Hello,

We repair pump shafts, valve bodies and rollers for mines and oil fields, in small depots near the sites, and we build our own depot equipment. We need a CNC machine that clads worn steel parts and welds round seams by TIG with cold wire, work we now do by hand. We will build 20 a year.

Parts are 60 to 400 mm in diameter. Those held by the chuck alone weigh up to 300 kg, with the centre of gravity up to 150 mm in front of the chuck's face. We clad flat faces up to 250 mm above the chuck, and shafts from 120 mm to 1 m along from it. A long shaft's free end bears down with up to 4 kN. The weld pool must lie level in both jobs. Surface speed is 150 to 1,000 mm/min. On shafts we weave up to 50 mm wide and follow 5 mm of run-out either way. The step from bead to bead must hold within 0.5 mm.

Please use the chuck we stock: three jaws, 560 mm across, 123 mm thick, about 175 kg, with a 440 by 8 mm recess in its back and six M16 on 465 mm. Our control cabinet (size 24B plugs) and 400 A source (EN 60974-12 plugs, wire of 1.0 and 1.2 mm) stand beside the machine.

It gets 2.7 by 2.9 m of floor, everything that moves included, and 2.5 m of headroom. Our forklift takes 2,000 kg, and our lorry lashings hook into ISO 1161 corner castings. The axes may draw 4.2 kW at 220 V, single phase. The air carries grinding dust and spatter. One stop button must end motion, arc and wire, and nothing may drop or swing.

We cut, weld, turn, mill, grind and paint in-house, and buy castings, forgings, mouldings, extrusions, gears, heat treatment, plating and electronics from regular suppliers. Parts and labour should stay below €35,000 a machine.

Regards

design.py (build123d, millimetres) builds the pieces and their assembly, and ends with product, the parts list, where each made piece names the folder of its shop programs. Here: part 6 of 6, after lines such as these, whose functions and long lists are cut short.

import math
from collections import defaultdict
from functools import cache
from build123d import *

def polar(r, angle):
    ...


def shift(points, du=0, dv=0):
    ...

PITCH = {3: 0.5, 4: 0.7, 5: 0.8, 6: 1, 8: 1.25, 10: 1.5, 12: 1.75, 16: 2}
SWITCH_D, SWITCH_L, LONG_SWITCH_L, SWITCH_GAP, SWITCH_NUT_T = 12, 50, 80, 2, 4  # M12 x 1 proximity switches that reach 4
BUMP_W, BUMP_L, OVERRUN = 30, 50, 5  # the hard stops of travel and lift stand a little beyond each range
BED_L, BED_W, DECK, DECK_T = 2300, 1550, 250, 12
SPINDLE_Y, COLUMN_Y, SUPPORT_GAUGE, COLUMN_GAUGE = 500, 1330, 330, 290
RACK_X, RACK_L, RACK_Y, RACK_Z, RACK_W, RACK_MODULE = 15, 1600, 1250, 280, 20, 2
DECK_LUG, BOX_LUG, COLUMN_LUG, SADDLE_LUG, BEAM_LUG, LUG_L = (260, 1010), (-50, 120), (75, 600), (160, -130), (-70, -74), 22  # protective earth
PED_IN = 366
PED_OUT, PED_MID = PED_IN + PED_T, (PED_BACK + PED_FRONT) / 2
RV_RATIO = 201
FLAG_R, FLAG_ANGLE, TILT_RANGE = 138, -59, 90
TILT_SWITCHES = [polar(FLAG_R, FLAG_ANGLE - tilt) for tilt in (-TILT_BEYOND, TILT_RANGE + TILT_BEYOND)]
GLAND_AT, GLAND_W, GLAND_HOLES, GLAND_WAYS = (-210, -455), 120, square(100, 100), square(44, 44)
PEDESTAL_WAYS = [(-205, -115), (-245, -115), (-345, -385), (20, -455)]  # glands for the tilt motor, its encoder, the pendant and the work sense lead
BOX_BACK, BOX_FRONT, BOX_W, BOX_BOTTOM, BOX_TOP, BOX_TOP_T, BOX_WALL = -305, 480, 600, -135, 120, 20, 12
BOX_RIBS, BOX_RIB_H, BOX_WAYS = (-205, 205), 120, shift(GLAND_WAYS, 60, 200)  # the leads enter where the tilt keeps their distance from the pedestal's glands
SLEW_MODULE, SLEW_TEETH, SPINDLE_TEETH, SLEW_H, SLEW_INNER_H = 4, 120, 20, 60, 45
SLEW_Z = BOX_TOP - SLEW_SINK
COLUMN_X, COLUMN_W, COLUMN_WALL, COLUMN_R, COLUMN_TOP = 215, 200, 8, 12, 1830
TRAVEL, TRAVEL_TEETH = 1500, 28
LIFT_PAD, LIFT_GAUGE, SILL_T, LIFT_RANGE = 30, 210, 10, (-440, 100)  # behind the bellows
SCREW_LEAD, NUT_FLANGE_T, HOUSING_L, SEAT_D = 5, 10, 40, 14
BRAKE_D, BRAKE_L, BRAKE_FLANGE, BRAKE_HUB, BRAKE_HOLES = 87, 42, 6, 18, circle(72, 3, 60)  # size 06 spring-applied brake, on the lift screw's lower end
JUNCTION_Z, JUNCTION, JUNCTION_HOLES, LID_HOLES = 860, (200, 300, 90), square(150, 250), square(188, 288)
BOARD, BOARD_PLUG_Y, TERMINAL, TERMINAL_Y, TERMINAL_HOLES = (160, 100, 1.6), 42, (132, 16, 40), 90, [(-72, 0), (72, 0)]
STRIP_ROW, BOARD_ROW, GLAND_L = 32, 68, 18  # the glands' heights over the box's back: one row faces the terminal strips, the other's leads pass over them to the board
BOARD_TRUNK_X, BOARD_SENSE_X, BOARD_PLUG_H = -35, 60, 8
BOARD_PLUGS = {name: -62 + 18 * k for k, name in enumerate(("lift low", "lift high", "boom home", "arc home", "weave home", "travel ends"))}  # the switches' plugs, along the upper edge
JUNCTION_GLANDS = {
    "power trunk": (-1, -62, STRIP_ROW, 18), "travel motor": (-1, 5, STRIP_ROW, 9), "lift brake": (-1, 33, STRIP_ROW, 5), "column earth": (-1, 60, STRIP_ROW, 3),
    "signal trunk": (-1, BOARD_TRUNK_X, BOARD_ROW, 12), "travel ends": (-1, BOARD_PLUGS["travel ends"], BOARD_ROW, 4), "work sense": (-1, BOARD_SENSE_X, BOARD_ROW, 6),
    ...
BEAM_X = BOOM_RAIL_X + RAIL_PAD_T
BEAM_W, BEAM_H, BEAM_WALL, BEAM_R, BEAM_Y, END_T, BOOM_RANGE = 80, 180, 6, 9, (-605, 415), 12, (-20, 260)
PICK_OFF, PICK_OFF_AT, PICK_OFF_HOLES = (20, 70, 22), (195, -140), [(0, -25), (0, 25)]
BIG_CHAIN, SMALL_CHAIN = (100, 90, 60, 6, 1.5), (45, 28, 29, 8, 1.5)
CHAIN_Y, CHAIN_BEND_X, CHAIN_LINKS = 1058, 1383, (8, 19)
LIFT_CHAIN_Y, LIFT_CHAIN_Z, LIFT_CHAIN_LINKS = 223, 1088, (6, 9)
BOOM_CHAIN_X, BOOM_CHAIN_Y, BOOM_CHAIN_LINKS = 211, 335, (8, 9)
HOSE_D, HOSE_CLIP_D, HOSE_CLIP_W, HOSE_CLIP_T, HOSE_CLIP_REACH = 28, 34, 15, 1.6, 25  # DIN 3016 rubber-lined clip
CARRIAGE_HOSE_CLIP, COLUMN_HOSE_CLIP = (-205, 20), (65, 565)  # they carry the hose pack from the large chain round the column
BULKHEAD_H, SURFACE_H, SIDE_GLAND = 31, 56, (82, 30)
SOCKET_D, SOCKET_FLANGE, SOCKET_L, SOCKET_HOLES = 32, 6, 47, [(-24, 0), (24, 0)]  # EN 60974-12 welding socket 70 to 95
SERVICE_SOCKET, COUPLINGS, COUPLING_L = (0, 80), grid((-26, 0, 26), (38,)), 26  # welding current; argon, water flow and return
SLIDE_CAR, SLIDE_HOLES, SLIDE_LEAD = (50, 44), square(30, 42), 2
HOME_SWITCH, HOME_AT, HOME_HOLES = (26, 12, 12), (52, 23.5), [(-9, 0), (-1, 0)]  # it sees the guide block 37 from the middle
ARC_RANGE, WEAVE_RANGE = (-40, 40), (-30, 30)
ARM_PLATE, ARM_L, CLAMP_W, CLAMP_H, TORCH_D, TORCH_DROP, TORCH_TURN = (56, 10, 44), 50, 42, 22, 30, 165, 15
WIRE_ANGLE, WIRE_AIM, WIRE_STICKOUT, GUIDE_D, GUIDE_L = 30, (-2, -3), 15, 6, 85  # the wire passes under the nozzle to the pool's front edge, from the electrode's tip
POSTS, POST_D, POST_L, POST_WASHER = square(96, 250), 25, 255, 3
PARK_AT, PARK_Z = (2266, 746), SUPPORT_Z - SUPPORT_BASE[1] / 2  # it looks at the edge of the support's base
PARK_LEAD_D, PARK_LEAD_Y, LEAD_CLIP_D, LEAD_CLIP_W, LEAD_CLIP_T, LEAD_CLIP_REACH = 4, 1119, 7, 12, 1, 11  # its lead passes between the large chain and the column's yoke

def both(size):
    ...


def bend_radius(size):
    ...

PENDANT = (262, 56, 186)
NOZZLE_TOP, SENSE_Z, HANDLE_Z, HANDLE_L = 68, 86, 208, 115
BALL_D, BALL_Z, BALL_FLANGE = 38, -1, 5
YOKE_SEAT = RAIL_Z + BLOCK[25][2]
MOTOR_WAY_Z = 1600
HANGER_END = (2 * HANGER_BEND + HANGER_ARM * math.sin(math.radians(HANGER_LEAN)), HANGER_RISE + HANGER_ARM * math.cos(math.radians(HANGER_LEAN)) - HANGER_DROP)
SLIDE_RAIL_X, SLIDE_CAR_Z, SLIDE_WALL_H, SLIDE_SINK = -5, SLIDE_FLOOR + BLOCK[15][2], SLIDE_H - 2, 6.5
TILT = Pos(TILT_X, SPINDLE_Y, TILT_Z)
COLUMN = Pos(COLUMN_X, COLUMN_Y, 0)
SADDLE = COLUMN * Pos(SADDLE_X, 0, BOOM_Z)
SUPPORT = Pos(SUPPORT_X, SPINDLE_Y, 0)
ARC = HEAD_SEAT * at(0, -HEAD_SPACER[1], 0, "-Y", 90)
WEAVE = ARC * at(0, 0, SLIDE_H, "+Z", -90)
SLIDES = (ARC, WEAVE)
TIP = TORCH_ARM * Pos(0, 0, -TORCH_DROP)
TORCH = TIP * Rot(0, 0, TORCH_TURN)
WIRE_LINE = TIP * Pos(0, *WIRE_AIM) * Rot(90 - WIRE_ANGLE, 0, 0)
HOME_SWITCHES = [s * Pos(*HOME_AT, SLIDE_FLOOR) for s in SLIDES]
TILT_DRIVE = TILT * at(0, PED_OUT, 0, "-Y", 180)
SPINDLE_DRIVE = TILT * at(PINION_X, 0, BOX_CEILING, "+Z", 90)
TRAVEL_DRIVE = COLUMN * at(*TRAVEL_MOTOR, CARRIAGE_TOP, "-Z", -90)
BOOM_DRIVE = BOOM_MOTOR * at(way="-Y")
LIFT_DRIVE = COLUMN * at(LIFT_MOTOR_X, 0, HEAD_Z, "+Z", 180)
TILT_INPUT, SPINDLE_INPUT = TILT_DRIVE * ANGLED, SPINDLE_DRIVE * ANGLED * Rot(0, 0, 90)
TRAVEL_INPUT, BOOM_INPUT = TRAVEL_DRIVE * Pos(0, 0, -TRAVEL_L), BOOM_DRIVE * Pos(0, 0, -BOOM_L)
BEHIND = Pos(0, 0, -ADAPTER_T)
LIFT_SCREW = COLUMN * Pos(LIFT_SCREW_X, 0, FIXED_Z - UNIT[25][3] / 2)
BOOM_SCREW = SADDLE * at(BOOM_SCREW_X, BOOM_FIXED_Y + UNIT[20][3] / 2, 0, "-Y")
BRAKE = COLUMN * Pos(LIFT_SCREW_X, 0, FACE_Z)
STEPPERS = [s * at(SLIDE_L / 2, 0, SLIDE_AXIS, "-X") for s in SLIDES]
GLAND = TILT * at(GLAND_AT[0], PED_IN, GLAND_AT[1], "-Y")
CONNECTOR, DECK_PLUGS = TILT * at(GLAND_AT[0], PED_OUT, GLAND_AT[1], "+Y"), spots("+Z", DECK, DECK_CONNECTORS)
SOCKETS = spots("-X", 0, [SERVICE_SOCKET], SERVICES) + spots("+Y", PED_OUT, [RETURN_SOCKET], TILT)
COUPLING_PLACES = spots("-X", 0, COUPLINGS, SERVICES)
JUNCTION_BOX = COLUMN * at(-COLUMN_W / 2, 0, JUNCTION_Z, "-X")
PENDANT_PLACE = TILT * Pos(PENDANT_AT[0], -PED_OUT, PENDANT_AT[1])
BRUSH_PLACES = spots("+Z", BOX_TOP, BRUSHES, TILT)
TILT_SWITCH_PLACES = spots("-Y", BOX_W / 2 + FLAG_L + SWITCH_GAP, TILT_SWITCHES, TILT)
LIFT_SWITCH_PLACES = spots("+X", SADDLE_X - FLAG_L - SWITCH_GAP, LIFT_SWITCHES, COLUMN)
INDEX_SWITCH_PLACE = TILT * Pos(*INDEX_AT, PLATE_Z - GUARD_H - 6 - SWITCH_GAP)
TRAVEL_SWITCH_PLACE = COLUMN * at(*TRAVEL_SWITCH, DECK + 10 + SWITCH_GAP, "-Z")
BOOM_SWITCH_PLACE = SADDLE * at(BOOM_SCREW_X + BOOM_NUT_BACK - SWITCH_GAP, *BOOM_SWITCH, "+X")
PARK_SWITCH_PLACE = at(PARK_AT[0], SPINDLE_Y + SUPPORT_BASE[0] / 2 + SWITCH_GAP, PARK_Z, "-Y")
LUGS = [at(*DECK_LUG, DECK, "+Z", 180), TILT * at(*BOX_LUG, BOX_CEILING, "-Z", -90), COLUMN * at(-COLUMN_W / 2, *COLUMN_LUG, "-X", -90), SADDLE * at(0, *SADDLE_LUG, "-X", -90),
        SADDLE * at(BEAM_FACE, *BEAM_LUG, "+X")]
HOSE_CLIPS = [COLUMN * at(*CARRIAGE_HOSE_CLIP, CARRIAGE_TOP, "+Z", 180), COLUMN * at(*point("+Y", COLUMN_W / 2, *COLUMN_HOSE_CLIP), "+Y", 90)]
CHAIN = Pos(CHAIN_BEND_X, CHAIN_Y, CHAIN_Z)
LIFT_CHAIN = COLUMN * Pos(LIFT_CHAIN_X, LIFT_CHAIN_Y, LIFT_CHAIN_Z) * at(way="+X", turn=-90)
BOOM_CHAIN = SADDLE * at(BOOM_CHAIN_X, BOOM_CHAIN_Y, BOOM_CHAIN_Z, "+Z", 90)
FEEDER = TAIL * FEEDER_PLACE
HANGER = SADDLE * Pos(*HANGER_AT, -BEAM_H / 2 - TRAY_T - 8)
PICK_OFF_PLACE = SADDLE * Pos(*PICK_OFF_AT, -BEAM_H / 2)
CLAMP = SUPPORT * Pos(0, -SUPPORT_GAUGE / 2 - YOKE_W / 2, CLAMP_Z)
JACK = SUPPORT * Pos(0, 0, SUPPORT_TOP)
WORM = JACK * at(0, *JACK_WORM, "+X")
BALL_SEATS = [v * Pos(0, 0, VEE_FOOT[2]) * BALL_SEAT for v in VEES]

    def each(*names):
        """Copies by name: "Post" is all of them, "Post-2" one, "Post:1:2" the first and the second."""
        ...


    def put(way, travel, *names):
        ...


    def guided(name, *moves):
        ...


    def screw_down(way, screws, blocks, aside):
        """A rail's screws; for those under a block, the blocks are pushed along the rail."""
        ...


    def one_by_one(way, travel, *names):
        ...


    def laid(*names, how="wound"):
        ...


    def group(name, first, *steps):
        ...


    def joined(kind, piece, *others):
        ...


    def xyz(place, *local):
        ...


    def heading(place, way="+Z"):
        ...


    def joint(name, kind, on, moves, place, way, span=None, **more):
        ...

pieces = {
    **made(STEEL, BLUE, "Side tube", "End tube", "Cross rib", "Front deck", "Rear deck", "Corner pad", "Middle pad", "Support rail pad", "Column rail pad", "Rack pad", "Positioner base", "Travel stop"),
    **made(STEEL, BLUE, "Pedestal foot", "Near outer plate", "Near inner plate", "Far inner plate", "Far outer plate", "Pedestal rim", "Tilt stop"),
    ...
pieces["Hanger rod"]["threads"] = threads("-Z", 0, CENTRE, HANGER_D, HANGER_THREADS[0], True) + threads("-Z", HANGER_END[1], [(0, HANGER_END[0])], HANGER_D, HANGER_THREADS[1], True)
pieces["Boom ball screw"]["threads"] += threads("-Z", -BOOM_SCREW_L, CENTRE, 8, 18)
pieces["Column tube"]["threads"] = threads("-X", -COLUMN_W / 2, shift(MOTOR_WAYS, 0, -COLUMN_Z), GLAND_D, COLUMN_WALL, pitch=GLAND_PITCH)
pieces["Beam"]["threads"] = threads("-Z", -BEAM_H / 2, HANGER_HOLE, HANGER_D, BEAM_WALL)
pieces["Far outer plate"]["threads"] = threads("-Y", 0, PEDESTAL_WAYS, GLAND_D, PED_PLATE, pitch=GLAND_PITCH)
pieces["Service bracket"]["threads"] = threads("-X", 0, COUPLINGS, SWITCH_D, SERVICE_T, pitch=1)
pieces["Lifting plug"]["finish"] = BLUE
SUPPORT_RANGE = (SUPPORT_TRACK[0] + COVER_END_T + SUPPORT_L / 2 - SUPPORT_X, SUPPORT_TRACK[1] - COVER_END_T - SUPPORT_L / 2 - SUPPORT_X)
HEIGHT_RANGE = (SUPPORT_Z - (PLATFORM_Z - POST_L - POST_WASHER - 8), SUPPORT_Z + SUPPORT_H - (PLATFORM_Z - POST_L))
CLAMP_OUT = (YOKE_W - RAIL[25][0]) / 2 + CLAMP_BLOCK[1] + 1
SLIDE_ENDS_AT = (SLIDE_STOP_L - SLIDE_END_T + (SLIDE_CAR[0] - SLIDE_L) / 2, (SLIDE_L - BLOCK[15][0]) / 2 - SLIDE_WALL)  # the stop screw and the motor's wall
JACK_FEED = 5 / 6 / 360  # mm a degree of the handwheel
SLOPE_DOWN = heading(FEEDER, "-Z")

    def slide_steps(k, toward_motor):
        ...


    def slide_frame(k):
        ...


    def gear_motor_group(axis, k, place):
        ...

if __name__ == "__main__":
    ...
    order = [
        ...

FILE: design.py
        group("column", ["Column tube"],
              put("-Z", 50, "Column foot"), put("+Z", 200, "Gusset"), put("+X", 50, "Column face"), put("+X", 60, "Lift rail pad", "Lift stop"), put("+Z", 50, "Column cap"),
              put("+X", 80, "Lift rail", "Lift block"), *screw_down("+X", "Lift rail screw", ["Lift block"], (0, 0, -400)), put("-X", 80, "Lift switch", "Earth lug-3"), put("-X", 40, "Switch nut:5:6", "Lug screw-3"),
              put("+X", 120, "@lift screw"), put("+X", 100, "Lift unit screw"), put("-Z", 60, "Sill"), put("-Z", 40, "Sill screw"),
              put("-Z", 80, "Lift brake", "Brake rotor"), put("-Z", 80, "Brake screw"), *laid("Circlip", how="opened"),
              put("+Z", 220, "@lift motor"), put("+Z", 60, "Motor plate screw"), put("+Z", 60, "Pulley-1"), put("+Y", 160, "Pulley screw-2"), *laid("Belt-1"),
              put("+Z", 80, "Hood spacer"), put("+Z", 80, "@hood"), put("+Z", 40, "Hood screw"),
              put("-X", 60, "Junction box", "Cable gland:5:6"), put("-X", 100, "Junction box screw"), put("-X", 100, "Arc board", "Terminal strip"), put("-X", 100, "Board screw", "Terminal screw"), put("-X", 40, "Junction lid"), put("-X", 40, "Lid screw"),
              put("+Y", 100, "Column clip"), put("+Y", 60, "Column clip screw")),
        put("+Z", 400, "@column"), *[guided(f"Column screw-{k}", (0, 0, 45), (0, 40 * (-1) ** k, 0), (600, 0, 0)) for k in range(1, 7)],
        put("+Z", 120, "Drag chain", "Chain fixed end", "Chain moving end"), put("+Z", 60, "Fixed end screw"),
        put("+Z", 100, "Chain arm"), put("-Y", 40, "Chain arm screw"), put("+Z", 40, "Moving end screw"),
        *one_by_one("+Z", 40, "Hose clip-1", "Hose clip screw-1"), *one_by_one("+Y", 40, "Hose clip-2", "Hose clip screw-2"),

        group("boom screw", ["Boom ball screw", "Boom ball nut"], put("-Y", 220, "Boom nut housing"), put("+Y", 60, "Boom nut screw"),
              put("-Y", 100, "Boom fixed unit", "Boom fixed ring"), put("-Y", 80, "Boom locknut"), put("+X", 20, "Key-3"), put("-Y", 60, "Pulley-3"), put("-X", 40, "Pulley screw-4"),
              put("+Y", 30, "Boom stop washer"), put("+Y", 30, "Boom stop screw")),
        group("saddle", ["Saddle"], put("+X", 60, "Boom motor plate", "Saddle tab", "Chain bridge"), put("-X", 60, "Nut strip", "Boom switch", "Peg-2", "Earth lug-4"),
              put("-X", 60, "Switch nut-7", "Peg screw-2", "Lug screw-4"), put("+X", 100, "Boom plate screw-2", "Saddle clip screw"),
              put("-Y", 40, "Saddle cheek-1"), put("-Y", 40, "Cheek screw:1:2"), put("+Y", 100, "Saddle cheek-2"), put("+Y", 100, "Cheek screw:3:4")),
        group("boom", ["Beam"], put("-Y", 40, "Tip plate"), put("+Y", 40, "Tail plate"), put("-X", 100, "Boom rail pad"),
              put("-X", 120, "Boom rail", "Boom block"), *screw_down("-X", "Boom rail screw", ["Boom block"], (0, -400, 0)), put("-X", 120, "@boom screw"), put("-X", 120, "Boom housing screw"),
              put("+X", 40, "Earth lug-5"), put("+X", 40, "Lug screw-5"), put("-Z", 60, "Tray"), put("-Z", 40, "Tray screw"), put("+Z", 200, "Arc pick-off"), put("-Z", 40, "Pick-off screw"),
              put("-X", 120, "Block spacer"), put("-X", 260, "@saddle"), put("-X", 100, "Boom block screw", "Boom unit screw")),
        put("+X", 200, "@boom"), put("+X", 60, "Saddle screw", "Lift housing screw"),
        put("+X", 140, "Saddle frame-2"), put("+Z", 40, "Frame screw:4:6"), put("+X", 140, "Saddle frame-1"), put("-Z", 40, "Frame screw:1:3"),
        gear_motor_group("Boom", 4, BOOM_INPUT),
        put("+Y", 120, "@Boom motor"), put("-Y", 40, "Boom gearbox screw"), put("-Y", 50, "Pulley-2"), put("+X", 60, "Pulley screw-3"), *laid("Belt-2"), put("+X", 160, "Boom plate screw-1"),
        put("+X", 120, "Belt cover"), put("+X", 40, "Belt cover screw"),
        put("+Y", 100, "Lift chain", "Lift chain end"), put("-X", 40, "Lift chain screw:1:2"), put("+X", 40, "Lift chain screw:3:4"),
        put("+Y", 400, "Boom chain", "Boom chain end"), put("-Z", 40, "Boom chain screw"), put("+Z", 40, "Bridge end screw"),
        group("feeder bracket", ["Feeder bracket"], put("-Z", 60, "Feeder gusset")), put("+Y", 80, "@feeder bracket"), put("+Y", 60, "Bracket screw"),
        put("+Y", 300, "Wire feeder", "Feeder door"), put(SLOPE_DOWN, 40, "Feeder screw"), put("+X", 40, "Door screw"),
        group("hanger", ["Hanger rod"], put("-Z", 40, "Hose hanger")), put("+Z", 220, "@hanger"), put("-Z", 30, "Hanger nut"),
        put("-Y", 60, "Head spacer"), put("-Y", 60, "Head spacer screw"), *slide_steps(1, "+Z"), *slide_steps(2, "+X"),
        group("torch arm", ["Torch arm"], put("+Y", 40, "Arm plate"), put("+Y", 40, "Torch arm screw")), put("-Y", 60, "@torch arm"), put("-Y", 140, "Arm plate screw"),
        put("+Z", 200, "Torch", "Nozzle"), put("+X", 60, "Pinch screw-1"), {"put": ["Wire clamp-1"], "path": [[0, 0, -130], [0, -300, 0]]}, put("+X", 60, "Pinch screw-2"),
        group("wire post", ["Wire swivel"], put(heading(WIRE_LINE), 100, "Wire guide"), put(heading(WIRE_LINE, "-Y"), 30, "Wire guide screw"), put("+X", 30, "Wire post"), put("+X", 40, "Knob-2")),
        put("-Y", 80, "@wire post"), put("-Y", 50, "Knob-1"),
        *laid("Lower bellows", "Upper bellows", "Front bellows", "Rear bellows", how="opened"),

        group("ball block 1", ["Ball block-1"], put("-Z", 40, "Ball block foot-1"), put("-Z", 40, "Ball block screw:1:2"), put(heading(BALL_SEATS[0]), 60, "Ball cup-1", "Ball-1"), put(heading(BALL_SEATS[0]), 40, "Ball cup screw:1:3")),
        group("ball block 2", ["Ball block-2"], put("-Z", 40, "Ball block foot-2"), put("-Z", 40, "Ball block screw:3:4"), put(heading(BALL_SEATS[1]), 60, "Ball cup-2", "Ball-2"), put(heading(BALL_SEATS[1]), 40, "Ball cup screw:4:6")),
        group("platform", ["Platform"], put("-Z", 40, "Platform rib")),
        group("support", ["Support top"],
              put("-Z", 60, "Support wall"), put("-Z", 160, "Support jamb"), put("-Z", 60, "Support base"),
              put("+Z", 80, "Bushing"), put("+Z", 80, "Bushing screw"), put("+Z", 200, "Jack", "Jack worm", "Jack spindle"), put("+Z", 200, "Jack screw"),
              put("+Z", 220, "Post"), *[guided(f"{name}-{k}", (0, 0, -20), (0, -0.55 * y, 0), (4 * x, 0, 0)) for name in ("Post washer", "Post washer screw") for k, (x, y) in enumerate(POSTS, 1)],
              put("+Z", 60, "@platform"), put("+Z", 60, "Post screw", "Spindle screw"), put("+Z", 40, "Insulator"), put("+Z", 60, "@ball block 1", "@ball block 2"),
              *[guided(f"{name}-{k}", (0, 0, -50), (0, 150 * (-1) ** k, 0)) for name in ("Slot sleeve", "Slot washer", "Slot screw") for k in (1, 2)],
              put("+X", 60, "Handwheel"), put("+Y", 100, "Handwheel screw")),
        put("+Z", 100, "@support"), put("+Z", 60, "Support screw"),
    ]

    def lead(d, *runs, finish="black rubber"):
        """Each run is (body, bend radius, points); with a radius of 0 the cable hangs through its points."""
        stops = [(body, r, Vector(*q)) for body, r, points in runs for q in points]
        legs = [(b[2] - a[2]).normalized() for a, b in zip(stops, stops[1:])]
        through = []
        for (body, r, q), a, b in zip(stops, [legs[0], *legs], [*legs, legs[-1]]):
            reach = r * math.tan(math.radians(a.get_angle(b)) / 2)
            for where, way in [(q - a * reach, a), (q + b * reach, b)] if reach > 2 else [(q, (a + b).normalized())]:
                if not through or (where - Vector(*through[-1][1])).length > 2:
                    through.append([body, [round(v, 1) for v in where], [round(v, 3) for v in way]])
        return {"d": d, "finish": finish, "through": through}

    def in_chain(place, size, links, lane, layer, first, second):
        """Along a drag chain's lower run, round its bend and back along its upper run."""
        r, pitch = bend_radius(size) + layer, size[2]
        return [(first, 0, [xyz(place, -(links[0] + 1) * pitch, lane, -r), xyz(place, -links[0] * pitch, lane, -r)]),
                (first, r, [xyz(place, r, lane, -r), xyz(place, r, lane, r)]),
                (second, 0, [xyz(place, -links[1] * pitch, lane, r), xyz(place, -(links[1] + 0.5) * pitch, lane, r)])]

    def backward(runs):
        return [(body, r, points[::-1]) for body, r, points in runs[::-1]]

    def to_column(lane, layer, *runs):
        return [*runs, *in_chain(CHAIN, BIG_CHAIN, CHAIN_LINKS, lane, layer, "bed", "column")]

    def from_plug(k, y, z, lane, *points):
        """Out of a deck connector's side gland, along the deck to its lane."""
        reach, high = SIDE_GLAND
        return ("bed", 0, [xyz(DECK_PLUGS[k], reach - 24, y, high + z), xyz(DECK_PLUGS[k], reach + 20, y, high + z), *points, (640, CHAIN_Y + lane, 281 if k == 0 else 301)])

    def on_board(x, y, high=13 + BOARD[2] + BOARD_PLUG_H):
        return xyz(JUNCTION_BOX, x, y, high)

    def gland(name):
        """From a terminal strip or a plug of the board, out through the lead's own gland."""
        up, x, high, d = JUNCTION_GLANDS[name]
        plug = -BOARD_PLUG_Y if up > 0 or name in BOARD_PLUGS else BOARD_PLUG_Y
        inside = [on_board(x, plug), on_board(x, plug, high)] if high == BOARD_ROW else [on_board(x, -up * (TERMINAL_Y + TERMINAL[1] / 2), high)]
        return ("column", 3 * d + 1, [*inside, on_board(x, -up * (JUNCTION[1] / 2 + GLAND_L), high)])

    def beyond(name, z):
        """Straight on from a gland, to that height."""
        return (*gland(name)[2][-1][:2], z)

    def into_lift_chain(lane, layer, x, *points):
        down, top = xyz(LIFT_CHAIN, 0, lane, -bend_radius(SMALL_CHAIN) - layer), 1380 - 2 * layer
        return [("column", 30, [*points, (x, down[1], top), (*down[:2], top)]), *in_chain(LIFT_CHAIN, SMALL_CHAIN, LIFT_CHAIN_LINKS, lane, layer, "column", "saddle")]

    def to_saddle(name, lane, layer):
        start = beyond(name, 1170 - 3 * lane + 4 * layer)
        return [gland(name), *into_lift_chain(lane, layer, start[0] + 12 + layer, start)]

    def over_saddle(lane, layer, z, *points):
        x, y = 380 + layer, COLUMN_Y + LIFT_CHAIN_Y + lane
        return ("saddle", 30, [(x, y, 1420), (x, y, z), *points])

    def to_boom(name, lane, layer, tray_lane):
        x, y, z = 604 - tray_lane, COLUMN_Y + LIFT_CHAIN_Y + lane, 1640 - layer
        return [*to_saddle(name, lane, layer), over_saddle(lane, layer, z, (x + 50, y, z), (x + 50, 1300 + tray_lane, z), (x, 1300 + tray_lane, 1591)),
                *backward(in_chain(BOOM_CHAIN, SMALL_CHAIN, BOOM_CHAIN_LINKS, tray_lane, 0, "boom", "saddle"))]

    def encoder(lane, x, y, z):
        """Unbroken from the signal connector, through the chain and between the travel motor and the column."""
        return [*to_column(lane, 0, from_plug(1, y, z, lane)), ("column", 20, [(x, CHAIN_Y + lane, 533)])]

    def in_pedestal(x, z=400):
        return (x, SPINDLE_Y + PED_OUT, z)

    def way_out(k, out):
        """On the axis of one of the far pedestal's outer glands."""
        return xyz(TILT, PEDESTAL_WAYS[k][0], PED_OUT + out, PEDESTAL_WAYS[k][1])

    def into_box(way, du=0, dv=0):
        """Through the gland plate, down in a loop that is 200 longer than the tilt's furthest pull, and up through a gland of the box."""
        x, _, z = xyz(GLAND, *shift(GLAND_WAYS, du, dv)[way], 0)
        (u, v), up = shift(BOX_WAYS, du, dv)[way], z - xyz(GLAND)[2]
        return [("bed", 0, [(x, 874, z), (x, 836, z)]), ("bed", 70 - up, [(x, 790, z), (x, 720, z - 70), (x, 580 + up, z - 70), (x + 12, 590 + up, 450)]),
                ("box", 50, [xyz(TILT, u, v, level) for level in (BOX_BOTTOM - 60, BOX_BOTTOM + 8)])]

    def over_gland(way, z, du=0, dv=0):
        return (*xyz(TILT, *shift(BOX_WAYS, du, dv)[way], 0)[:2], z)

    def earth(k, *runs):
        return lead(3, *runs, (runs[-1][0], 0, [xyz(LUGS[k], LUG_L + 12, 0, 3), xyz(LUGS[k], LUG_L, 0, 3)]), finish="#9db52c plastic")

    def in_clip(k, *reaches):
        return [xyz(HOSE_CLIPS[k], HOSE_CLIP_REACH, y, HOSE_CLIP_D / 2) for y in reaches]

    RING = xyz(HANGER, 0, HANGER_END[0], HANGER_END[1] - 115)
    HOSE_START = (840, CHAIN_Y - 32, 301)
    spare = [(450 + 4 * k, 1765 - polar(108 + k, 45 * k)[0], 1280 - polar(108 + k, 45 * k)[1]) for k in range(1, 19)]
    conduit = [(616, 860, 1455), (650, 790, 1458), (664, 723, 1407), (662, 664, 1350), (660, 597, 1327), (658, 540, 1369), (650, 535, 1445)]

    # Supply rails, from the control cabinet. Both channels of the stop button open its safety relay, which drops the contactor of the servo and stepper rails,
    # lets the three brakes fall in, stops the wire feeder and opens the welding source's enable contact, so that the arc goes out.
    #   220 V single-phase, 25 A: five servo drives with breaker and overload trip, each 4.2 A rated and 12.6 A peak, on 4 x 1.5 mm2 leads
    #     tilt and rotation: pedestal connector; travel, lift and boom: power connector on the deck, power trunk, terminal strips (31 of their 40 ways are taken)
    #   5 V: five encoders, each on one screened lead from its motor to the pedestal connector or the deck's signal connector
    #   24 V, 10 A: brakes of tilt and rotation, 0.5 A (a pair in the motor lead) and of the lift screw, 0.85 A (brake lead), each switched by its drive;
    #     two stepper drivers of 1.7 A (slide leads); wire feeder drive of 3 A (feeder lead); pendant, 0.2 A (pendant lead)
    #   24 V, 1 A: proximity switches to PLC inputs: tilt ends and index by the pedestal connector; travel ends, lift ends and the homes of boom, arc height and weave
    #     by the arc board and the signal trunk; each slide is homed after a stop
    #   24 V: the support's safety switch, by the deck's signal connector, to a safety relay of its own, which closes the tilt drive's contactor
    #     and lets its brake be released only while the support stands at the far end of its rails
    #   arc voltage, 0 to 100 V: from the electrode by the fused ignition choke in the tray, and from a return brush, to the arc board's own two terminals;
    #     the board clamps it, divides it and passes it through an isolation amplifier, as 0 to 10 V, to the analogue input that holds the arc's length
    #   protective earth, 2.5 mm2: from the power and pedestal connectors to a lug each on bed, box, column, saddle and boom
    #   welding current, 400 A DC, argon and cooling water: socket and couplings on the service bracket, hose pack with 95 mm2, water-cooled torch hose;
    #     back by two brushes and 2 x 35 mm2 to the pedestal's socket
    cables = [
        lead(18, *to_column(-7, 20, from_plug(0, 2, 0, -7)), ("column", 56, [(83, 1051, 553), (83, 1150, 553), beyond("power trunk", 666)]), *backward([gland("power trunk")])),
        lead(12, *to_column(10, 0, from_plug(1, -6.5, 0, 10)), ("column", 40, [(47, 1068, 533), (47, 1155, 533), beyond("signal trunk", 672)]), *backward([gland("signal trunk")])),
        lead(18, ("bed", 90, [xyz(SOCKETS[0], 0, 0, -SOCKET_L), xyz(SOCKETS[0], 0, 0, -SOCKET_L - 30), *[xyz(Pos(HOSE_START), x, 0, 4.5) for x in (-30, 0)]])),  # welding current
        *[lead(8, ("bed", 0, [xyz(place, 0, 0, -COUPLING_L), xyz(place, 0, 0, -COUPLING_L - 30), *[xyz(Pos(HOSE_START), x, *polar(9.7, angle)) for x in (-30, 0)]]))
          for place, angle in zip(COUPLING_PLACES, (-140, -90, -40))],  # argon, water flow and return
        lead(HOSE_D, *to_column(-32, 0, ("bed", 0, [HOSE_START])), ("column", 100, [(COLUMN_X + CARRIAGE_HOSE_CLIP[0] - HOSE_CLIP_REACH, HOSE_START[1], 533), *in_clip(0, 60, -90), (100, 1485, 540), *in_clip(1, 30, -65)]),
             ("column", 0, [(520, 1740, 400), (555, 1880, 385), (560, 1965, 480)]), ("boom", 0, [(535, 2062, 1170), xyz(FEEDER, 10, 297, 70)]), finish="#1b1b1e fabric"),  # hose pack
        lead(9, gland("travel motor"), ("column", 28, [beyond("travel motor", 645), (50, 1430, 645), (50, 1430, 576), xyz(TRAVEL_INPUT * BEHIND, 54, 0, -92)])),
        lead(6, *encoder(29, 95.5, 4, -5), ("column", 20, [(95.5, 1385, 533), (80, 1385, 610), (50, 1380, 610), xyz(TRAVEL_INPUT * BEHIND, 50, 0, -126)])),  # travel encoder

        lead(4, gland("travel ends"), ("column", 14, [beyond("travel ends", 672), (25, 1370, 640), (25, 1390, 480), xyz(TRAVEL_SWITCH_PLACE, 0, 0, -LONG_SWITCH_L - 80), xyz(TRAVEL_SWITCH_PLACE, 0, 0, -LONG_SWITCH_L)])),
        lead(9, gland("lift motor"), ("column", 28, [beyond("lift motor", 1300), (58, 1315, 1500), (58, 1315, MOTOR_WAY_Z), (160, 1315, MOTOR_WAY_Z), (165, 1275, 1660), (165, 1275, 1750), xyz(LIFT_DRIVE, 46, 13, -92)])),
        lead(6, *encoder(36, 102.5, 2.5, 6), ("column", 20, [(102.5, 1447, 533), (102.5, 1447, 1150), (102.5, 1345, 1400), (65, 1345, 1500), (65, 1345, MOTOR_WAY_Z), (168, 1345, MOTOR_WAY_Z), xyz(LIFT_DRIVE, 43, -4, -136)])),  # lift encoder
        lead(5, gland("lift brake"), ("column", 16, [beyond("lift brake", 668), (110, 1366, 660), (110, 1438, 660), xyz(BRAKE, 0, 108, -175), xyz(BRAKE, 0, 108, -25), xyz(BRAKE, 0, BRAKE_D / 2, -25)])),
        *[lead(4, gland(name), ("column", 14, [beyond(name, 1046), (x, beyond(name, 0)[1], xyz(place)[2]), (x, *xyz(place)[1:]), xyz(place, 0, 0, -SWITCH_L)]))
          for name, place, x in zip(("lift low", "lift high"), LIFT_SWITCH_PLACES, (24, 36))],
        lead(9, *to_saddle("boom motor", -14, 5), over_saddle(-14, 5, 1720, (565, 1539, 1720), (565, 1464, 1728), (565, 1464, 1666), xyz(BOOM_INPUT * BEHIND, 54, 0, -92))),
        lead(6, *encoder(43, 109.5, 9, 3.2), *into_lift_chain(-14, -5, 70, (109.5, 1454, 533), (109.5, 1454, 1030), (70, 1539, 1200)), over_saddle(-14, -5, 1740, (590, 1539, 1740), (590, 1498, 1690), (540, 1498, 1666), xyz(BOOM_INPUT * BEHIND, 50, 0, -126))),  # boom encoder
        lead(4, *to_saddle("boom home", -5, -5), ("saddle", 13, [(388, 1548, 1385), (345, 1548, 1410), (335, 1520, 1440), (335, 1480, 1460), (386, 1470, 1470), (386, 1395, 1470), (333, 1395, 1470), (333, 1395, 1512), xyz(BOOM_SWITCH_PLACE, 0, 0, -SWITCH_L)])),
        lead(8, *to_saddle("feeder", 14, 5), ("saddle", 0, [(402, 1590, 1388), (440, 1650, 1360)]), ("boom", 0, [*spare, (528, 1880, 1175), (526, 1970, 1180), (520, 2030, 1215), xyz(FEEDER, 0, 291, 25)])),  # its spare length coiled
        lead(8, *to_boom("weave", 5, 5, -12), ("boom", 0, [(616, 1000, 1442), (614, 920, 1442), *conduit]), ("arc slide", 0, [(635, 555, 1495), xyz(STEPPERS[1], -8, -24, -33)])),  # motor and home switch
        lead(20, ("boom", 0, conduit), finish="#232326 plastic"),  # the weave lead's corrugated sleeve
        lead(8, *to_boom("arc height", -4, 5, 0), ("boom", 0, [(604, 920, 1442), (600, 860, 1442), (592, 765, 1500), (585, 740, 1620), (595, 665, 1652), (570, 615, 1641), xyz(STEPPERS[0], -8, -24, -33)])),  # motor and home switch
        *[lead(3, (body, 0, [xyz(motor, 8, -24, -33), xyz(slide, 108, 30, 58), xyz(slide, 88, 50, 30), xyz(switch_place, 14, 24, 7), xyz(switch_place, 8, HOME_SWITCH[1] / 2, 6)]))
          for body, slide, motor, switch_place in zip(("boom", "arc slide"), SLIDES, STEPPERS, HOME_SWITCHES)],  # from each slide lead's plug to its home switch
        *[lead(4, ("column", 13, [on_board(x, TERMINAL[1] / 2 - TERMINAL_Y, 44), on_board(x, -BOARD_PLUG_Y, 44), on_board(x, -BOARD_PLUG_Y)])) for x in (BOARD_PLUGS["arc home"], BOARD_PLUGS["weave home"])],  # and on from the strip to the board
        lead(8, ("column", 0, [on_board(-53, y, 44) for y in both(2 * TERMINAL_Y - TERMINAL[1])])),  # the power trunk's cores for the upper strip
        lead(4, *to_boom("electrode sense", 8, -5, 12), ("boom", 0, [(592, 1330, 1442), xyz(PICK_OFF_PLACE, 0, PICK_OFF[1] / 2 + 20, 12), xyz(PICK_OFF_PLACE, 0, PICK_OFF[1] / 2, 12)])),
        lead(6, ("boom", 0, [xyz(PICK_OFF_PLACE, 0, -PICK_OFF[1] / 2, 12), xyz(PICK_OFF_PLACE, 0, -PICK_OFF[1] / 2 - 20, 14), (600, 1040, 1520), (610, 946, 1729), (570, 890, 1880), (RING[0] + 17, RING[1], RING[2] + 5), (570, 750, 1885), (585, 689, 1743), (615, 680, 1605), (650, 665, 1500), (680, 590, 1515)]),
             ("torch", 0, [(645, 535, 1572), (550, 510, 1605), (480, 454, 1645), (450, 360, 1604), (435, 313, 1515), (415, 347, 1462), (378, 430, 1444), xyz(TORCH, -TORCH_D / 2 - 30, 0, SENSE_Z), xyz(TORCH, -TORCH_D / 2, 0, SENSE_Z)])),  # ignition-proof lead from the pick-off to the electrode
        lead(6, ("box", 19, [xyz(BRUSH_PLACES[1], 0, 6, -66), xyz(BRUSH_PLACES[1], 0, 60, -66), over_gland(1, 889, -3)]), *backward(into_box(1, -3)),
             *to_column(22, -10, ("bed", 19, [(210, 896, 422), (210, 896, 464), (465, 896, 464), way_out(3, -60), way_out(3, 50), (520, 1080, 345), (760, 1080, 311)])),
             ("column", 19, [(100, 1080, 523), (100, 1445, 523), (25, 1445, 600), beyond("work sense", 670)]), *backward([gland("work sense")])),  # from a return brush
        lead(22, ("torch", 0, [xyz(TORCH, HANDLE_L, 0, HANDLE_Z), xyz(TORCH, HANDLE_L + 45, -4, HANDLE_Z - 4)]),
             ("boom", 0, [(665, 545, 1532), (700, 595, 1480), (695, 660, 1463), (672, 722, 1500), (640, 753, 1600), (600, 738, 1730), (562, 755, 1865), (RING[0], RING[1], RING[2] - 11), (545, 935, 1875), (645, 1021, 1593), (668, 1188, 1456),
                          (700, 1430, 1600), (620, 1640, 1730), xyz(FEEDER, 35, -255, 145), xyz(FEEDER, 30, -166, 170)]), finish="#232326 fabric"),  # torch hose
        lead(6, ("torch", 0, [xyz(WIRE_LINE, 0, 0, WIRE_STICKOUT + GUIDE_L), xyz(WIRE_LINE, 0, 0, WIRE_STICKOUT + GUIDE_L + 20)]),
             ("boom", 0, [(445, 301, 1520), (445, 280, 1636), (450, 344, 1783), (470, 490, 1911), (500, 708, 1988), (RING[0], RING[1], RING[2] + 14), (570, 980, 1860), (670, 1050, 1590), (660, 1198, 1531), (680, 1383, 1640),
                          (590, 1600, 1765), xyz(FEEDER, -30, -245, 160), xyz(FEEDER, -30, -166, 170)])),  # wire liner
        *[lead(d, ("bed", 3 * d + 1, [in_pedestal(way_out(k, 0)[0]), (way_out(k, 0)[0], 915, 400), way_out(k, -43), way_out(k, 112), xyz(TILT_INPUT * BEHIND, out, 0, z)]))
          for k, (d, out, z) in enumerate(((9, 54, -127), (6, 50, -161)))],  # tilt motor and brake, tilt encoder
        *[lead(4, ("bed", 13, [in_pedestal(x), (x, 940, 400), (x, 940, 480), xyz(TILT, u, PED_IN + 74, v - 70), xyz(TILT, u, PED_IN + 74, v), xyz(place, 0, 0, -SWITCH_L)]))
          for (u, v), place, x in zip(TILT_SWITCHES, TILT_SWITCH_PLACES, (277, 269))],  # tilt switches
        lead(PARK_LEAD_D, ("bed", 0, [xyz(DECK_PLUGS[1], SIDE_GLAND[0] + x, 9.5, SIDE_GLAND[1] - 4.2) for x in (-24, 20)]),
             ("bed", 16, [(300, PARK_LEAD_Y, DECK + LEAD_CLIP_D / 2), (PARK_AT[0], PARK_LEAD_Y, DECK + LEAD_CLIP_D / 2), (PARK_AT[0], 830, DECK + LEAD_CLIP_D / 2), (PARK_AT[0], 830, PARK_Z), xyz(PARK_SWITCH_PLACE, 0, 0, -SWITCH_L)])),  # the support's safety switch
        lead(9, ("bed", 0, [in_pedestal(214, 392), (214, 946, 392)]), *into_box(0, 1.6), ("box", 28, [over_gland(0, 760, 1.6), (540, 630, 760), (725, 630, 745), (725, 705, 745), xyz(SPINDLE_INPUT * BEHIND, 54, 0, -127)])),  # rotation motor and brake
        lead(6, ("bed", 0, [in_pedestal(216, 408), (216, 946, 408)]), *into_box(1, 3), ("box", 20, [over_gland(1, 775, 3), (520, 765, 775), (725, 739, 755), xyz(SPINDLE_INPUT * BEHIND, 50, 0, -161)])),  # rotation encoder
        lead(4, ("bed", 0, [in_pedestal(210, 405), (210, 946, 405)]), *into_box(1, 0, -4), ("box", 14, [over_gland(1, 830, 0, -4), xyz(INDEX_SWITCH_PLACE, 0, 0, -SWITCH_L - 40), xyz(INDEX_SWITCH_PLACE, 0, 0, -SWITCH_L)])),  # index switch
        *[lead(12, ("bed", 37, [xyz(SOCKETS[1], -6, v, -40), (257, 918, 400 - v * 3.6)]), *into_box(way), ("box", 37, [over_gland(way, z), xyz(brush, 0, 0, -175), xyz(brush, 0, 0, -73)]))
          for way, v, z, brush in zip((2, 3), (6, -6), (790, 850), BRUSH_PLACES)],  # welding return
        lead(8, ("bed", 0, [xyz(PENDANT_PLACE, PENDANT[0] / 2 - 36, -PENDANT[1] / 2, -PENDANT[2] / 2 - 26), (272, 8, 600), (225, -22, 330), (200, -85, 110), (150, -135, 25), (250, -150, 6), (360, -85, 6), (560, -117, 6), (645, -62, 6), (621, 43, 6),
                            (400, -25, 15), (260, -40, 6), (230, 150, 6), (120, 700, 6), (-45, 900, 40), (-40, 990, 330)]), ("bed", 25, [(20, 1020, 470), way_out(2, 62), way_out(2, -43), (189, 915, 400), in_pedestal(189)])),  # pendant
        earth(0, ("bed", 0, [xyz(DECK_PLUGS[0], SIDE_GLAND[0] - 24, -10, SIDE_GLAND[1]), xyz(DECK_PLUGS[0], SIDE_GLAND[0] + 2, -10, SIDE_GLAND[1])])),
        earth(1, ("bed", 0, [in_pedestal(208, 392), (208, 946, 392)]), *into_box(0, -4.5), ("box", 12, [over_gland(0, 850, -4.5), xyz(LUGS[1], 70, 0, 3)])),
        earth(2, gland("column earth"), ("column", 10, [beyond("column earth", 680), xyz(LUGS[2], 48, 0, 3)])),
        earth(3, *to_saddle("saddle earth", 14, -5), ("saddle", 10, [(388, 1567, 1385), (325, 1567, 1400), (325, 1520, 1415), (335, 1490, 1432), xyz(LUGS[3], 50, 0, 3)])),
        earth(4, *to_boom("boom earth", 2, -5, 17), ("boom", 10, [xyz(LUGS[4], 80, 0, 9), xyz(LUGS[4], 55, 0, 3)])),
    ]

    product = {
        "name": "TIG overlay and girth welding machine",
        "yearly": 20,
        "pieces": pieces,
        "bodies": {
            "bed": [],
            "tilt input": each("Tilt shaft", "Reducer input", "Input screw"),
            "box": each("Box top", "Near box side", "Far box side", "Box end", "Box rib", "Box bottom", "Box bottom screw", "Cable gland:7:10", "Gland nut:5:8", "Trunnion", "Trunnion screw", "Drive flange", "Drive screw", "Reducer output", "Bearing inner ring",
                        "Tilt striker", "Peg-1", "Peg screw-1", "Spindle gearbox", "Spindle motor flange", "Spindle servo", "Servo screw:5:8", "Spindle gearbox screw", "Slewing inner ring", "Slewing screw",
                        "Brush holder", "Brush", "Brush holder screw", "Index switch", "Switch nut-3", "Earth lug-2", "Lug screw-2", "Guard spacer", "Guard lid", "Nose lid", "Guard band", "Guard nose", "Guard screw"),
            "spindle pinion": each("Spindle shaft", "Spindle pinion", "Pinion washer-1", "Pinion screw-1"),
            "table": each("Slewing outer ring", "Skirt", "Faceplate", "Faceplate screw", "Faceplate dowel", "Return ring", "Return ring screw", "Index flag", "Index target", "Register", "Register dowel", "Register screw", "Chuck", "Chuck pinion", "Jaw", "Chuck screw", "Workpiece"),
            "column": each("Column block", "Column yoke", "Column yoke screw", "Carriage", "Carriage screw", "Travel gearbox", "Travel motor flange", "Travel servo", "Servo screw:9:12", "Travel gearbox screw", "Rack brush", "Rack brush screw", "Travel switch", "Switch nut:4:6", "Earth lug-3", "Lug screw-3",
                           "Column foot", "Column screw", "Column tube", "Gusset", "Column face", "Lift rail pad", "Lift stop", "Column cap", "Lift rail", "Lift rail screw", "Sill", "Sill screw", "Lift brake", "Brake screw", "Lift switch", "Lift fixed unit", "Lift floating unit", "Lift unit screw",
                           "Lift motor plate", "Lift servo", "Lift servo screw", "Motor plate screw", "Belt-1", "Hood spacer", "Hood", "Pulley guard", "Hood screw", "Cable gland:5:6", "Junction box", "Junction box screw", "Arc board", "Board screw", "Terminal strip", "Terminal screw", "Junction lid", "Lid screw",
                           "Chain arm", "Chain arm screw", "Chain moving end", "Moving end screw", "Hose clip", "Hose clip screw", "Column clip", "Column clip screw", "Lift chain end-1", "Lift chain screw:1:2"),
            "travel pinion": each("Travel shaft", "Travel pinion", "Pinion washer-2", "Pinion screw-2"),
            "lift rotor": each("Lift rotor", "Motor pulley", "Pulley screw-1"),
            "lift screw": each("Lift ball screw", "Lift fixed ring", "Lift floating ring", "Lift locknut", "Pulley-1", "Pulley screw-2", "Brake rotor", "Circlip", "Key:1:2"),
            "saddle": each("Saddle", "Lift block", "Saddle screw", "Lift ball nut", "Lift nut housing", "Lift nut screw", "Lift housing screw", "Saddle frame", "Frame screw", "Saddle cheek", "Cheek screw", "Saddle tab", "Chain bridge", "Saddle clip screw",
                           "Block spacer", "Boom block", "Boom block screw", "Boom switch", "Switch nut-7", "Peg-2", "Peg screw-2", "Earth lug-4", "Lug screw-4", "Nut strip", "Boom fixed unit", "Boom unit screw", "Boom motor plate", "Boom plate screw", "Boom gearbox", "Boom motor flange", "Boom servo", "Servo screw:13:16",
                           "Boom gearbox screw", "Belt-2", "Belt cover", "Belt cover screw", "Lift chain", "Lift chain end-2", "Lift chain screw:3:4", "Boom chain end-2", "Bridge end screw", "Lower bellows", "Upper bellows", "Front bellows", "Rear bellows"),
            "boom shaft": each("Boom shaft", "Pulley-2", "Pulley screw-3"),
            "boom screw": each("Boom ball screw", "Boom fixed ring", "Boom locknut", "Pulley-3", "Key-3", "Pulley screw-4", "Boom stop washer", "Boom stop screw"),
            "boom": each("Beam", "Tip plate", "Tail plate", "Boom rail pad", "Boom rail", "Boom rail screw", "Boom ball nut", "Boom nut housing", "Boom nut screw", "Boom housing screw", "Earth lug-5", "Lug screw-5", "Tray", "Tray screw", "Arc pick-off", "Pick-off screw", "Boom chain", "Boom chain end-1", "Boom chain screw",
                         "Feeder bracket", "Feeder gusset", "Bracket screw", "Wire feeder", "Feeder door", "Door screw", "Feeder screw", "Hanger rod", "Hanger nut", "Hose hanger",
                         "Head spacer", "Head spacer screw", *slide_frame(1)),
            "arc screw": ["Lead screw-1"],
            "arc slide": each("Slide block-1", "Slide carriage-1", "Slide carriage screw:1:4", "Lead nut-1", "Lead nut screw:1:2", *slide_frame(2)),
            "weave screw": ["Lead screw-2"],
            "torch": each("Slide block-2", "Slide carriage-2", "Slide carriage screw:5:8", "Lead nut-2", "Lead nut screw:3:4", "Arm plate", "Arm plate screw", "Torch arm", "Torch arm screw", "Torch", "Nozzle", "Wire clamp", "Pinch screw",
                          "Wire post", "Knob", "Wire swivel", "Wire guide", "Wire guide screw"),
            "support": each("Support block", "Support yoke", "Support yoke screw", "Support base", "Support screw", "Support wall", "Support jamb", "Support top", "Clamp block", "Clamp block screw", "Bushing", "Bushing screw", "Jack", "Jack screw"),
            "clamp screw": each("Clamp screw"),
            "handwheel": each("Jack worm", "Handwheel", "Handwheel screw"),
            "platform": each("Jack spindle", "Post", "Post washer", "Post washer screw", "Platform", "Platform rib", "Post screw", "Spindle screw", "Insulator", "Ball block foot", "Ball block", "Ball block screw", "Slot sleeve", "Slot washer", "Slot screw", "Ball cup", "Ball cup screw"),
            "near ball": ["Ball-1"],
            "far ball": ["Ball-2"],
        },
        "joins": [  # all welds are MAG fillets, stitched on long seams; the guards are TIG welded
            *joined("weld", "Side tube-1", "End tube", "Cross rib", "Front deck", "Corner pad-1", "Corner pad-3", "Middle pad-1", "Middle pad-3", "Middle pad-5"),
            *joined("weld", "Side tube-2", "End tube", "Cross rib", "Rear deck", "Corner pad-2", "Corner pad-4", "Middle pad-2", "Middle pad-4", "Middle pad-6"),
            *joined("weld", "End tube-1", "Middle pad-7"), *joined("weld", "End tube-2", "Middle pad-8"),
            *joined("weld", "Front deck-1", "End tube", "Cross rib", "Rear deck", "Support rail pad", "Column rail pad-1", "Positioner base"),
            *joined("weld", "Rear deck-1", "End tube", "Cross rib", "Column rail pad", "Rack pad", "Travel stop"),
            *[j for plate_name in ("Near outer plate-1", "Near inner plate-1") for j in joined("weld", plate_name, "Pedestal rim:1:2", "Pedestal foot-1")],
            *[j for plate_name in ("Far outer plate-1", "Far inner plate-1") for j in joined("weld", plate_name, "Pedestal rim:3:4", "Pedestal foot-2")],
            *joined("weld", "Far inner plate-1", "Tilt stop"), *joined("weld", "Far box side-1", "Tilt striker"),
            *joined("weld", "Box top-1", "Near box side", "Far box side", "Box end", "Box rib"),
            *joined("weld", "Near box side-1", "Box end", "Box rib"), *joined("weld", "Far box side-1", "Box end", "Box rib"),
            *joined("weld", "Guard lid-1", "Guard band"), *joined("weld", "Nose lid-1", "Guard nose"), *joined("weld", "Hood-1", "Pulley guard"),
            *joined("weld", "Column tube-1", "Column foot", "Gusset", "Column face", "Column cap"), *joined("weld", "Column foot-1", "Gusset"), *joined("weld", "Column face-1", "Lift rail pad", "Lift stop"),
            *joined("weld", "Beam-1", "Tip plate", "Tail plate", "Boom rail pad"), *joined("weld", "Feeder bracket-1", "Feeder gusset"), *joined("weld", "Platform-1", "Platform rib"),
            *joined("weld", "Support top-1", "Support wall", "Support jamb"), *joined("weld", "Support base-1", "Support wall", "Support jamb"),
            *joined("press", "Faceplate-1", "Register dowel", "Faceplate dowel"), *joined("press", "Positioner base-1", "Pedestal dowel"), *joined("press", "Trunnion-1", "Bearing inner ring"),
            *joined("press", "Slide end-1", "Slide bush-1"), *joined("press", "Slide end-2", "Slide bush-2"),
            *joined("press", "Lift ball screw-1", "Lift floating ring"),  # a light push fit behind a circlip
            *joined("clamp", "Torch-1", "Torch arm", "Wire clamp"),
            *joined("rests", "Pendant-1", "Pendant hook"),
            # the bellows' cuffs hold by hook-and-loop tape that is glued to their frames, and peel off for service
            *joined("glue", "Lower bellows-1", "Saddle frame-1", "Sill"), *joined("glue", "Upper bellows-1", "Saddle frame-2", "Hood"),
            *joined("glue", "Front bellows-1", "Saddle cheek-1", "Tip plate"), *joined("glue", "Rear bellows-1", "Saddle cheek-2", "Tail plate"),
        ],
        "joints": [
            joint("tilt", "hinge", "bed", "box", TILT, "+Y", (0, TILT_RANGE)),
            joint("tilt input", "hinge", "bed", "tilt input", TILT_DRIVE, "+Y"),
            joint("rotation", "hinge", "box", "table", TILT * Pos(0, 0, SLEW_Z + SLEW_H / 2), "+Z"),
            joint("spindle pinion", "hinge", "box", "spindle pinion", SPINDLE_DRIVE, "+Z"),
            joint("travel", "slide", "bed", "column", COLUMN * Pos(0, 0, YOKE_SEAT), "+X", (0, TRAVEL)),
            joint("travel pinion", "hinge", "column", "travel pinion", TRAVEL_DRIVE, "+Z"),
            joint("lift", "slide", "column", "saddle", SADDLE, "+Z", LIFT_RANGE, after={"travel": TRAVEL}),  # it moves at any travel, but the controller stops it above the chuck
            joint("lift screw", "hinge", "column", "lift screw", LIFT_SCREW, "+Z"),
            joint("lift rotor", "hinge", "column", "lift rotor", LIFT_DRIVE, "+Z"),
            joint("boom", "slide", "saddle", "boom", SADDLE * Pos(BEAM_X, 0, 0), "+Y", BOOM_RANGE),
            joint("boom screw", "hinge", "saddle", "boom screw", BOOM_SCREW, "+Y"),
            joint("boom shaft", "hinge", "saddle", "boom shaft", BOOM_DRIVE, "+Y"),
            joint("arc height", "slide", "boom", "arc slide", ARC * Pos(0, 0, SLIDE_CAR_Z), "+Z", ARC_RANGE),
            joint("arc screw", "hinge", "boom", "arc screw", STEPPERS[0], "+Z"),
            joint("weave", "slide", "arc slide", "torch", WEAVE * Pos(0, 0, SLIDE_CAR_Z), "+X", WEAVE_RANGE),
            joint("weave screw", "hinge", "arc slide", "weave screw", STEPPERS[1], "+X"),
            joint("support position", "slide", "bed", "support", SUPPORT * Pos(0, 0, YOKE_SEAT), "+X", SUPPORT_RANGE, after={"support clamp": 360}, holds_by=["Clamp screw-1", "Support rail-1"]),
            joint("support clamp", "screw", "support", "clamp screw", CLAMP, "-Y", (0, 360 * CLAMP_OUT / PITCH[8]), pitch=PITCH[8], comes_out=True),
            joint("handwheel", "hinge", "support", "handwheel", WORM, "+X", [z / JACK_FEED for z in HEIGHT_RANGE], holds_by=["Jack-1", "Jack worm-1"]),
            joint("support height", "slide", "support", "platform", JACK, "+Z", HEIGHT_RANGE, holds_by=["Jack-1", "Jack spindle-1"]),
            *[joint(f"{name} ball", "hinge", "platform", f"{name} ball", seat * Pos(0, 0, BALL_Z), "+X") for name, seat in zip(("near", "far"), BALL_SEATS)],  # the balls roll every way
        ],
        "stops": [
            {"joint": "travel", "at": TRAVEL + OVERRUN, "between": ["Column yoke-1", "Travel stop-1"]},
            {"joint": "lift", "at": LIFT_RANGE[0] - OVERRUN, "between": ["Lift nut housing-1", "Lift stop-1"]},
            {"joint": "lift", "at": LIFT_RANGE[1] + OVERRUN, "between": ["Lift nut housing-1", "Lift stop-3"]},
            *[{"joint": name, "at": SLIDE_ENDS_AT[0], "between": [f"Slide carriage-{k}", f"Slide stop screw-{k}"]} for k, name in enumerate(("arc height", "weave"), 1)],
            *[{"joint": name, "at": SLIDE_ENDS_AT[1], "between": [f"Slide block-{k}", f"Slide body-{k}"]} for k, name in enumerate(("arc height", "weave"), 1)],
            {"joint": "support position", "at": SUPPORT_RANGE[0], "between": ["Support yoke-1", "Cover end-1"]},
            {"joint": "support position", "at": SUPPORT_RANGE[1], "between": ["Support yoke-1", "Cover end-3"]},
            {"joint": "support height", "at": HEIGHT_RANGE[0], "between": ["Post washer screw-1", "Support base-1"]},
            {"joint": "support height", "at": HEIGHT_RANGE[1], "between": ["Post washer-1", "Support top-1"]},
        ],
        "couples": [
            {"follows": "tilt input", "drive": "tilt", "ratio": RV_RATIO, "between": ["Reducer input-1", "Reducer output-1"], "unit": True},
            {"follows": "spindle pinion", "drive": "rotation", "ratio": -SLEW_TEETH / SPINDLE_TEETH, "between": ["Spindle pinion-1", "Slewing outer ring-1"]},
            {"follows": "travel pinion", "drive": "travel", "ratio": -360 / (math.pi * RACK_MODULE * TRAVEL_TEETH), "between": ["Travel pinion-1", "Rack-1"]},
            {"follows": "lift screw", "drive": "lift", "ratio": -360 / SCREW_LEAD, "between": ["Lift ball screw-1", "Lift ball nut-1"], "unit": True},
            {"follows": "lift rotor", "drive": "lift screw", "between": ["Motor pulley-1", "Pulley-1"], "belt": "Belt-1"},
            {"follows": "boom screw", "drive": "boom", "ratio": -360 / SCREW_LEAD, "between": ["Boom ball screw-1", "Boom ball nut-1"], "unit": True},
            {"follows": "boom shaft", "drive": "boom screw", "between": ["Pulley-2", "Pulley-3"], "belt": "Belt-2"},
            {"follows": "arc screw", "drive": "arc height", "ratio": -360 / SLIDE_LEAD, "between": ["Lead screw-1", "Lead nut-1"], "unit": True},
            {"follows": "weave screw", "drive": "weave", "ratio": -360 / SLIDE_LEAD, "between": ["Lead screw-2", "Lead nut-2"], "unit": True},
            {"follows": "support height", "drive": "handwheel", "ratio": JACK_FEED, "between": ["Jack spindle-1", "Jack worm-1"], "unit": True},
        ],
        "drives": [  # 2.39 N m at each servo and 0.2 N m at each running stepper, times gearing and efficiency, capped by the gearboxes and, on the boom, by its drive's torque limit
            # the tilt motor gives 3600 N m; its reducer bears 1600 N m for 6000 hours at 15 rpm, 2700 for longer at the tilt's 1 rpm, and 4000 to start and stop
            {"joint": "tilt", "by": ["Tilt gearbox-1", "Tilt shaft-1"], "rated": 2700, "peak": 4000, "speed": 6, "brake": True},
            {"joint": "rotation", "by": ["Spindle gearbox-1", "Spindle shaft-1"], "rated": 600, "peak": 1000, "speed": 48, "brake": True},
            {"joint": "travel", "by": ["Travel gearbox-1", "Travel shaft-1"], "rated": 2300, "peak": 4000, "speed": 33},
            {"joint": "lift", "by": ["Lift servo-1", "Lift rotor-1"], "rated": 2500, "peak": 6000, "speed": 14, "brake": True},  # its brake is on the ball screw, beyond the belt: 4 N m against the 0.8 of the boom's weight
            {"joint": "boom", "by": ["Boom gearbox-1", "Boom shaft-1"], "rated": 1000, "peak": 3000, "speed": 18},
            {"joint": "arc height", "by": ["Stepper-1", "Lead screw-1"], "rated": 200, "peak": 300, "speed": 15},
            {"joint": "weave", "by": ["Stepper-2", "Lead screw-2"], "rated": 200, "peak": 300, "speed": 25},
        ],
        "tools": [{"on": "Torch-1", "at": xyz(TIP), "payload_kg": 5}, {"on": "Chuck-1", "at": xyz(TILT, 0, 0, 490), "payload_kg": 300}],  # the middle of a billet 400 across and 305 long
        "slings": [
            *[[f"{name} bellows-1", "saddle", other] for name, other in (("Lower", "column"), ("Upper", "column"), ("Front", "boom"), ("Rear", "boom"))],
            ["Drag chain-1", "bed", "column"], ["Lift chain-1", "saddle", "column"], ["Boom chain-1", "boom", "saddle"],
        ],
        "cables": cables,
        "order": order,
        "show": [
            {"move": {"lift": -5, "arc height": -36, "boom": 49}, "seconds": 0.6},
            *[{"move": {"rotation": 90 * k, "boom": 49 + 5 * (-1) ** k}, "seconds": 0.5, "steady": True} for k in range(1, 5)],
            {"move": {"arc height": 20, "lift": 60, "boom": 160}, "seconds": 0.8},
            {"move": {"support clamp": 360}, "seconds": 0.3},
            {"move": {"support position": SUPPORT_RANGE[1]}, "seconds": 0.8},  # only there does its switch let the box tilt
            {"move": {"tilt": 90, "travel": 680}, "seconds": 1.8},
            {"move": {"support position": 0}, "seconds": 0.8},
            {"move": {"support clamp": 0}, "seconds": 0.3},
            {"move": {"lift": -430, "boom": 0, "arc height": -10}, "seconds": 1.2},
            {"move": {"travel": 440}, "seconds": 0.6},
            *[{"move": {"rotation": 360 + 90 * k, "weave": 12 * (k % 2)}, "seconds": 0.4, "steady": True} for k in range(1, 5)],
        ],
        "carries": [{"on": ["Chuck-1"], "newtons": 3000}, {"on": each("Ball"), "newtons": 5000}],
        "spec": {
            "grams": 1700000,
            "volts": 220, "watts": 4200,  # five servos and the 24 V supply; the welding source has its own
        },
    }
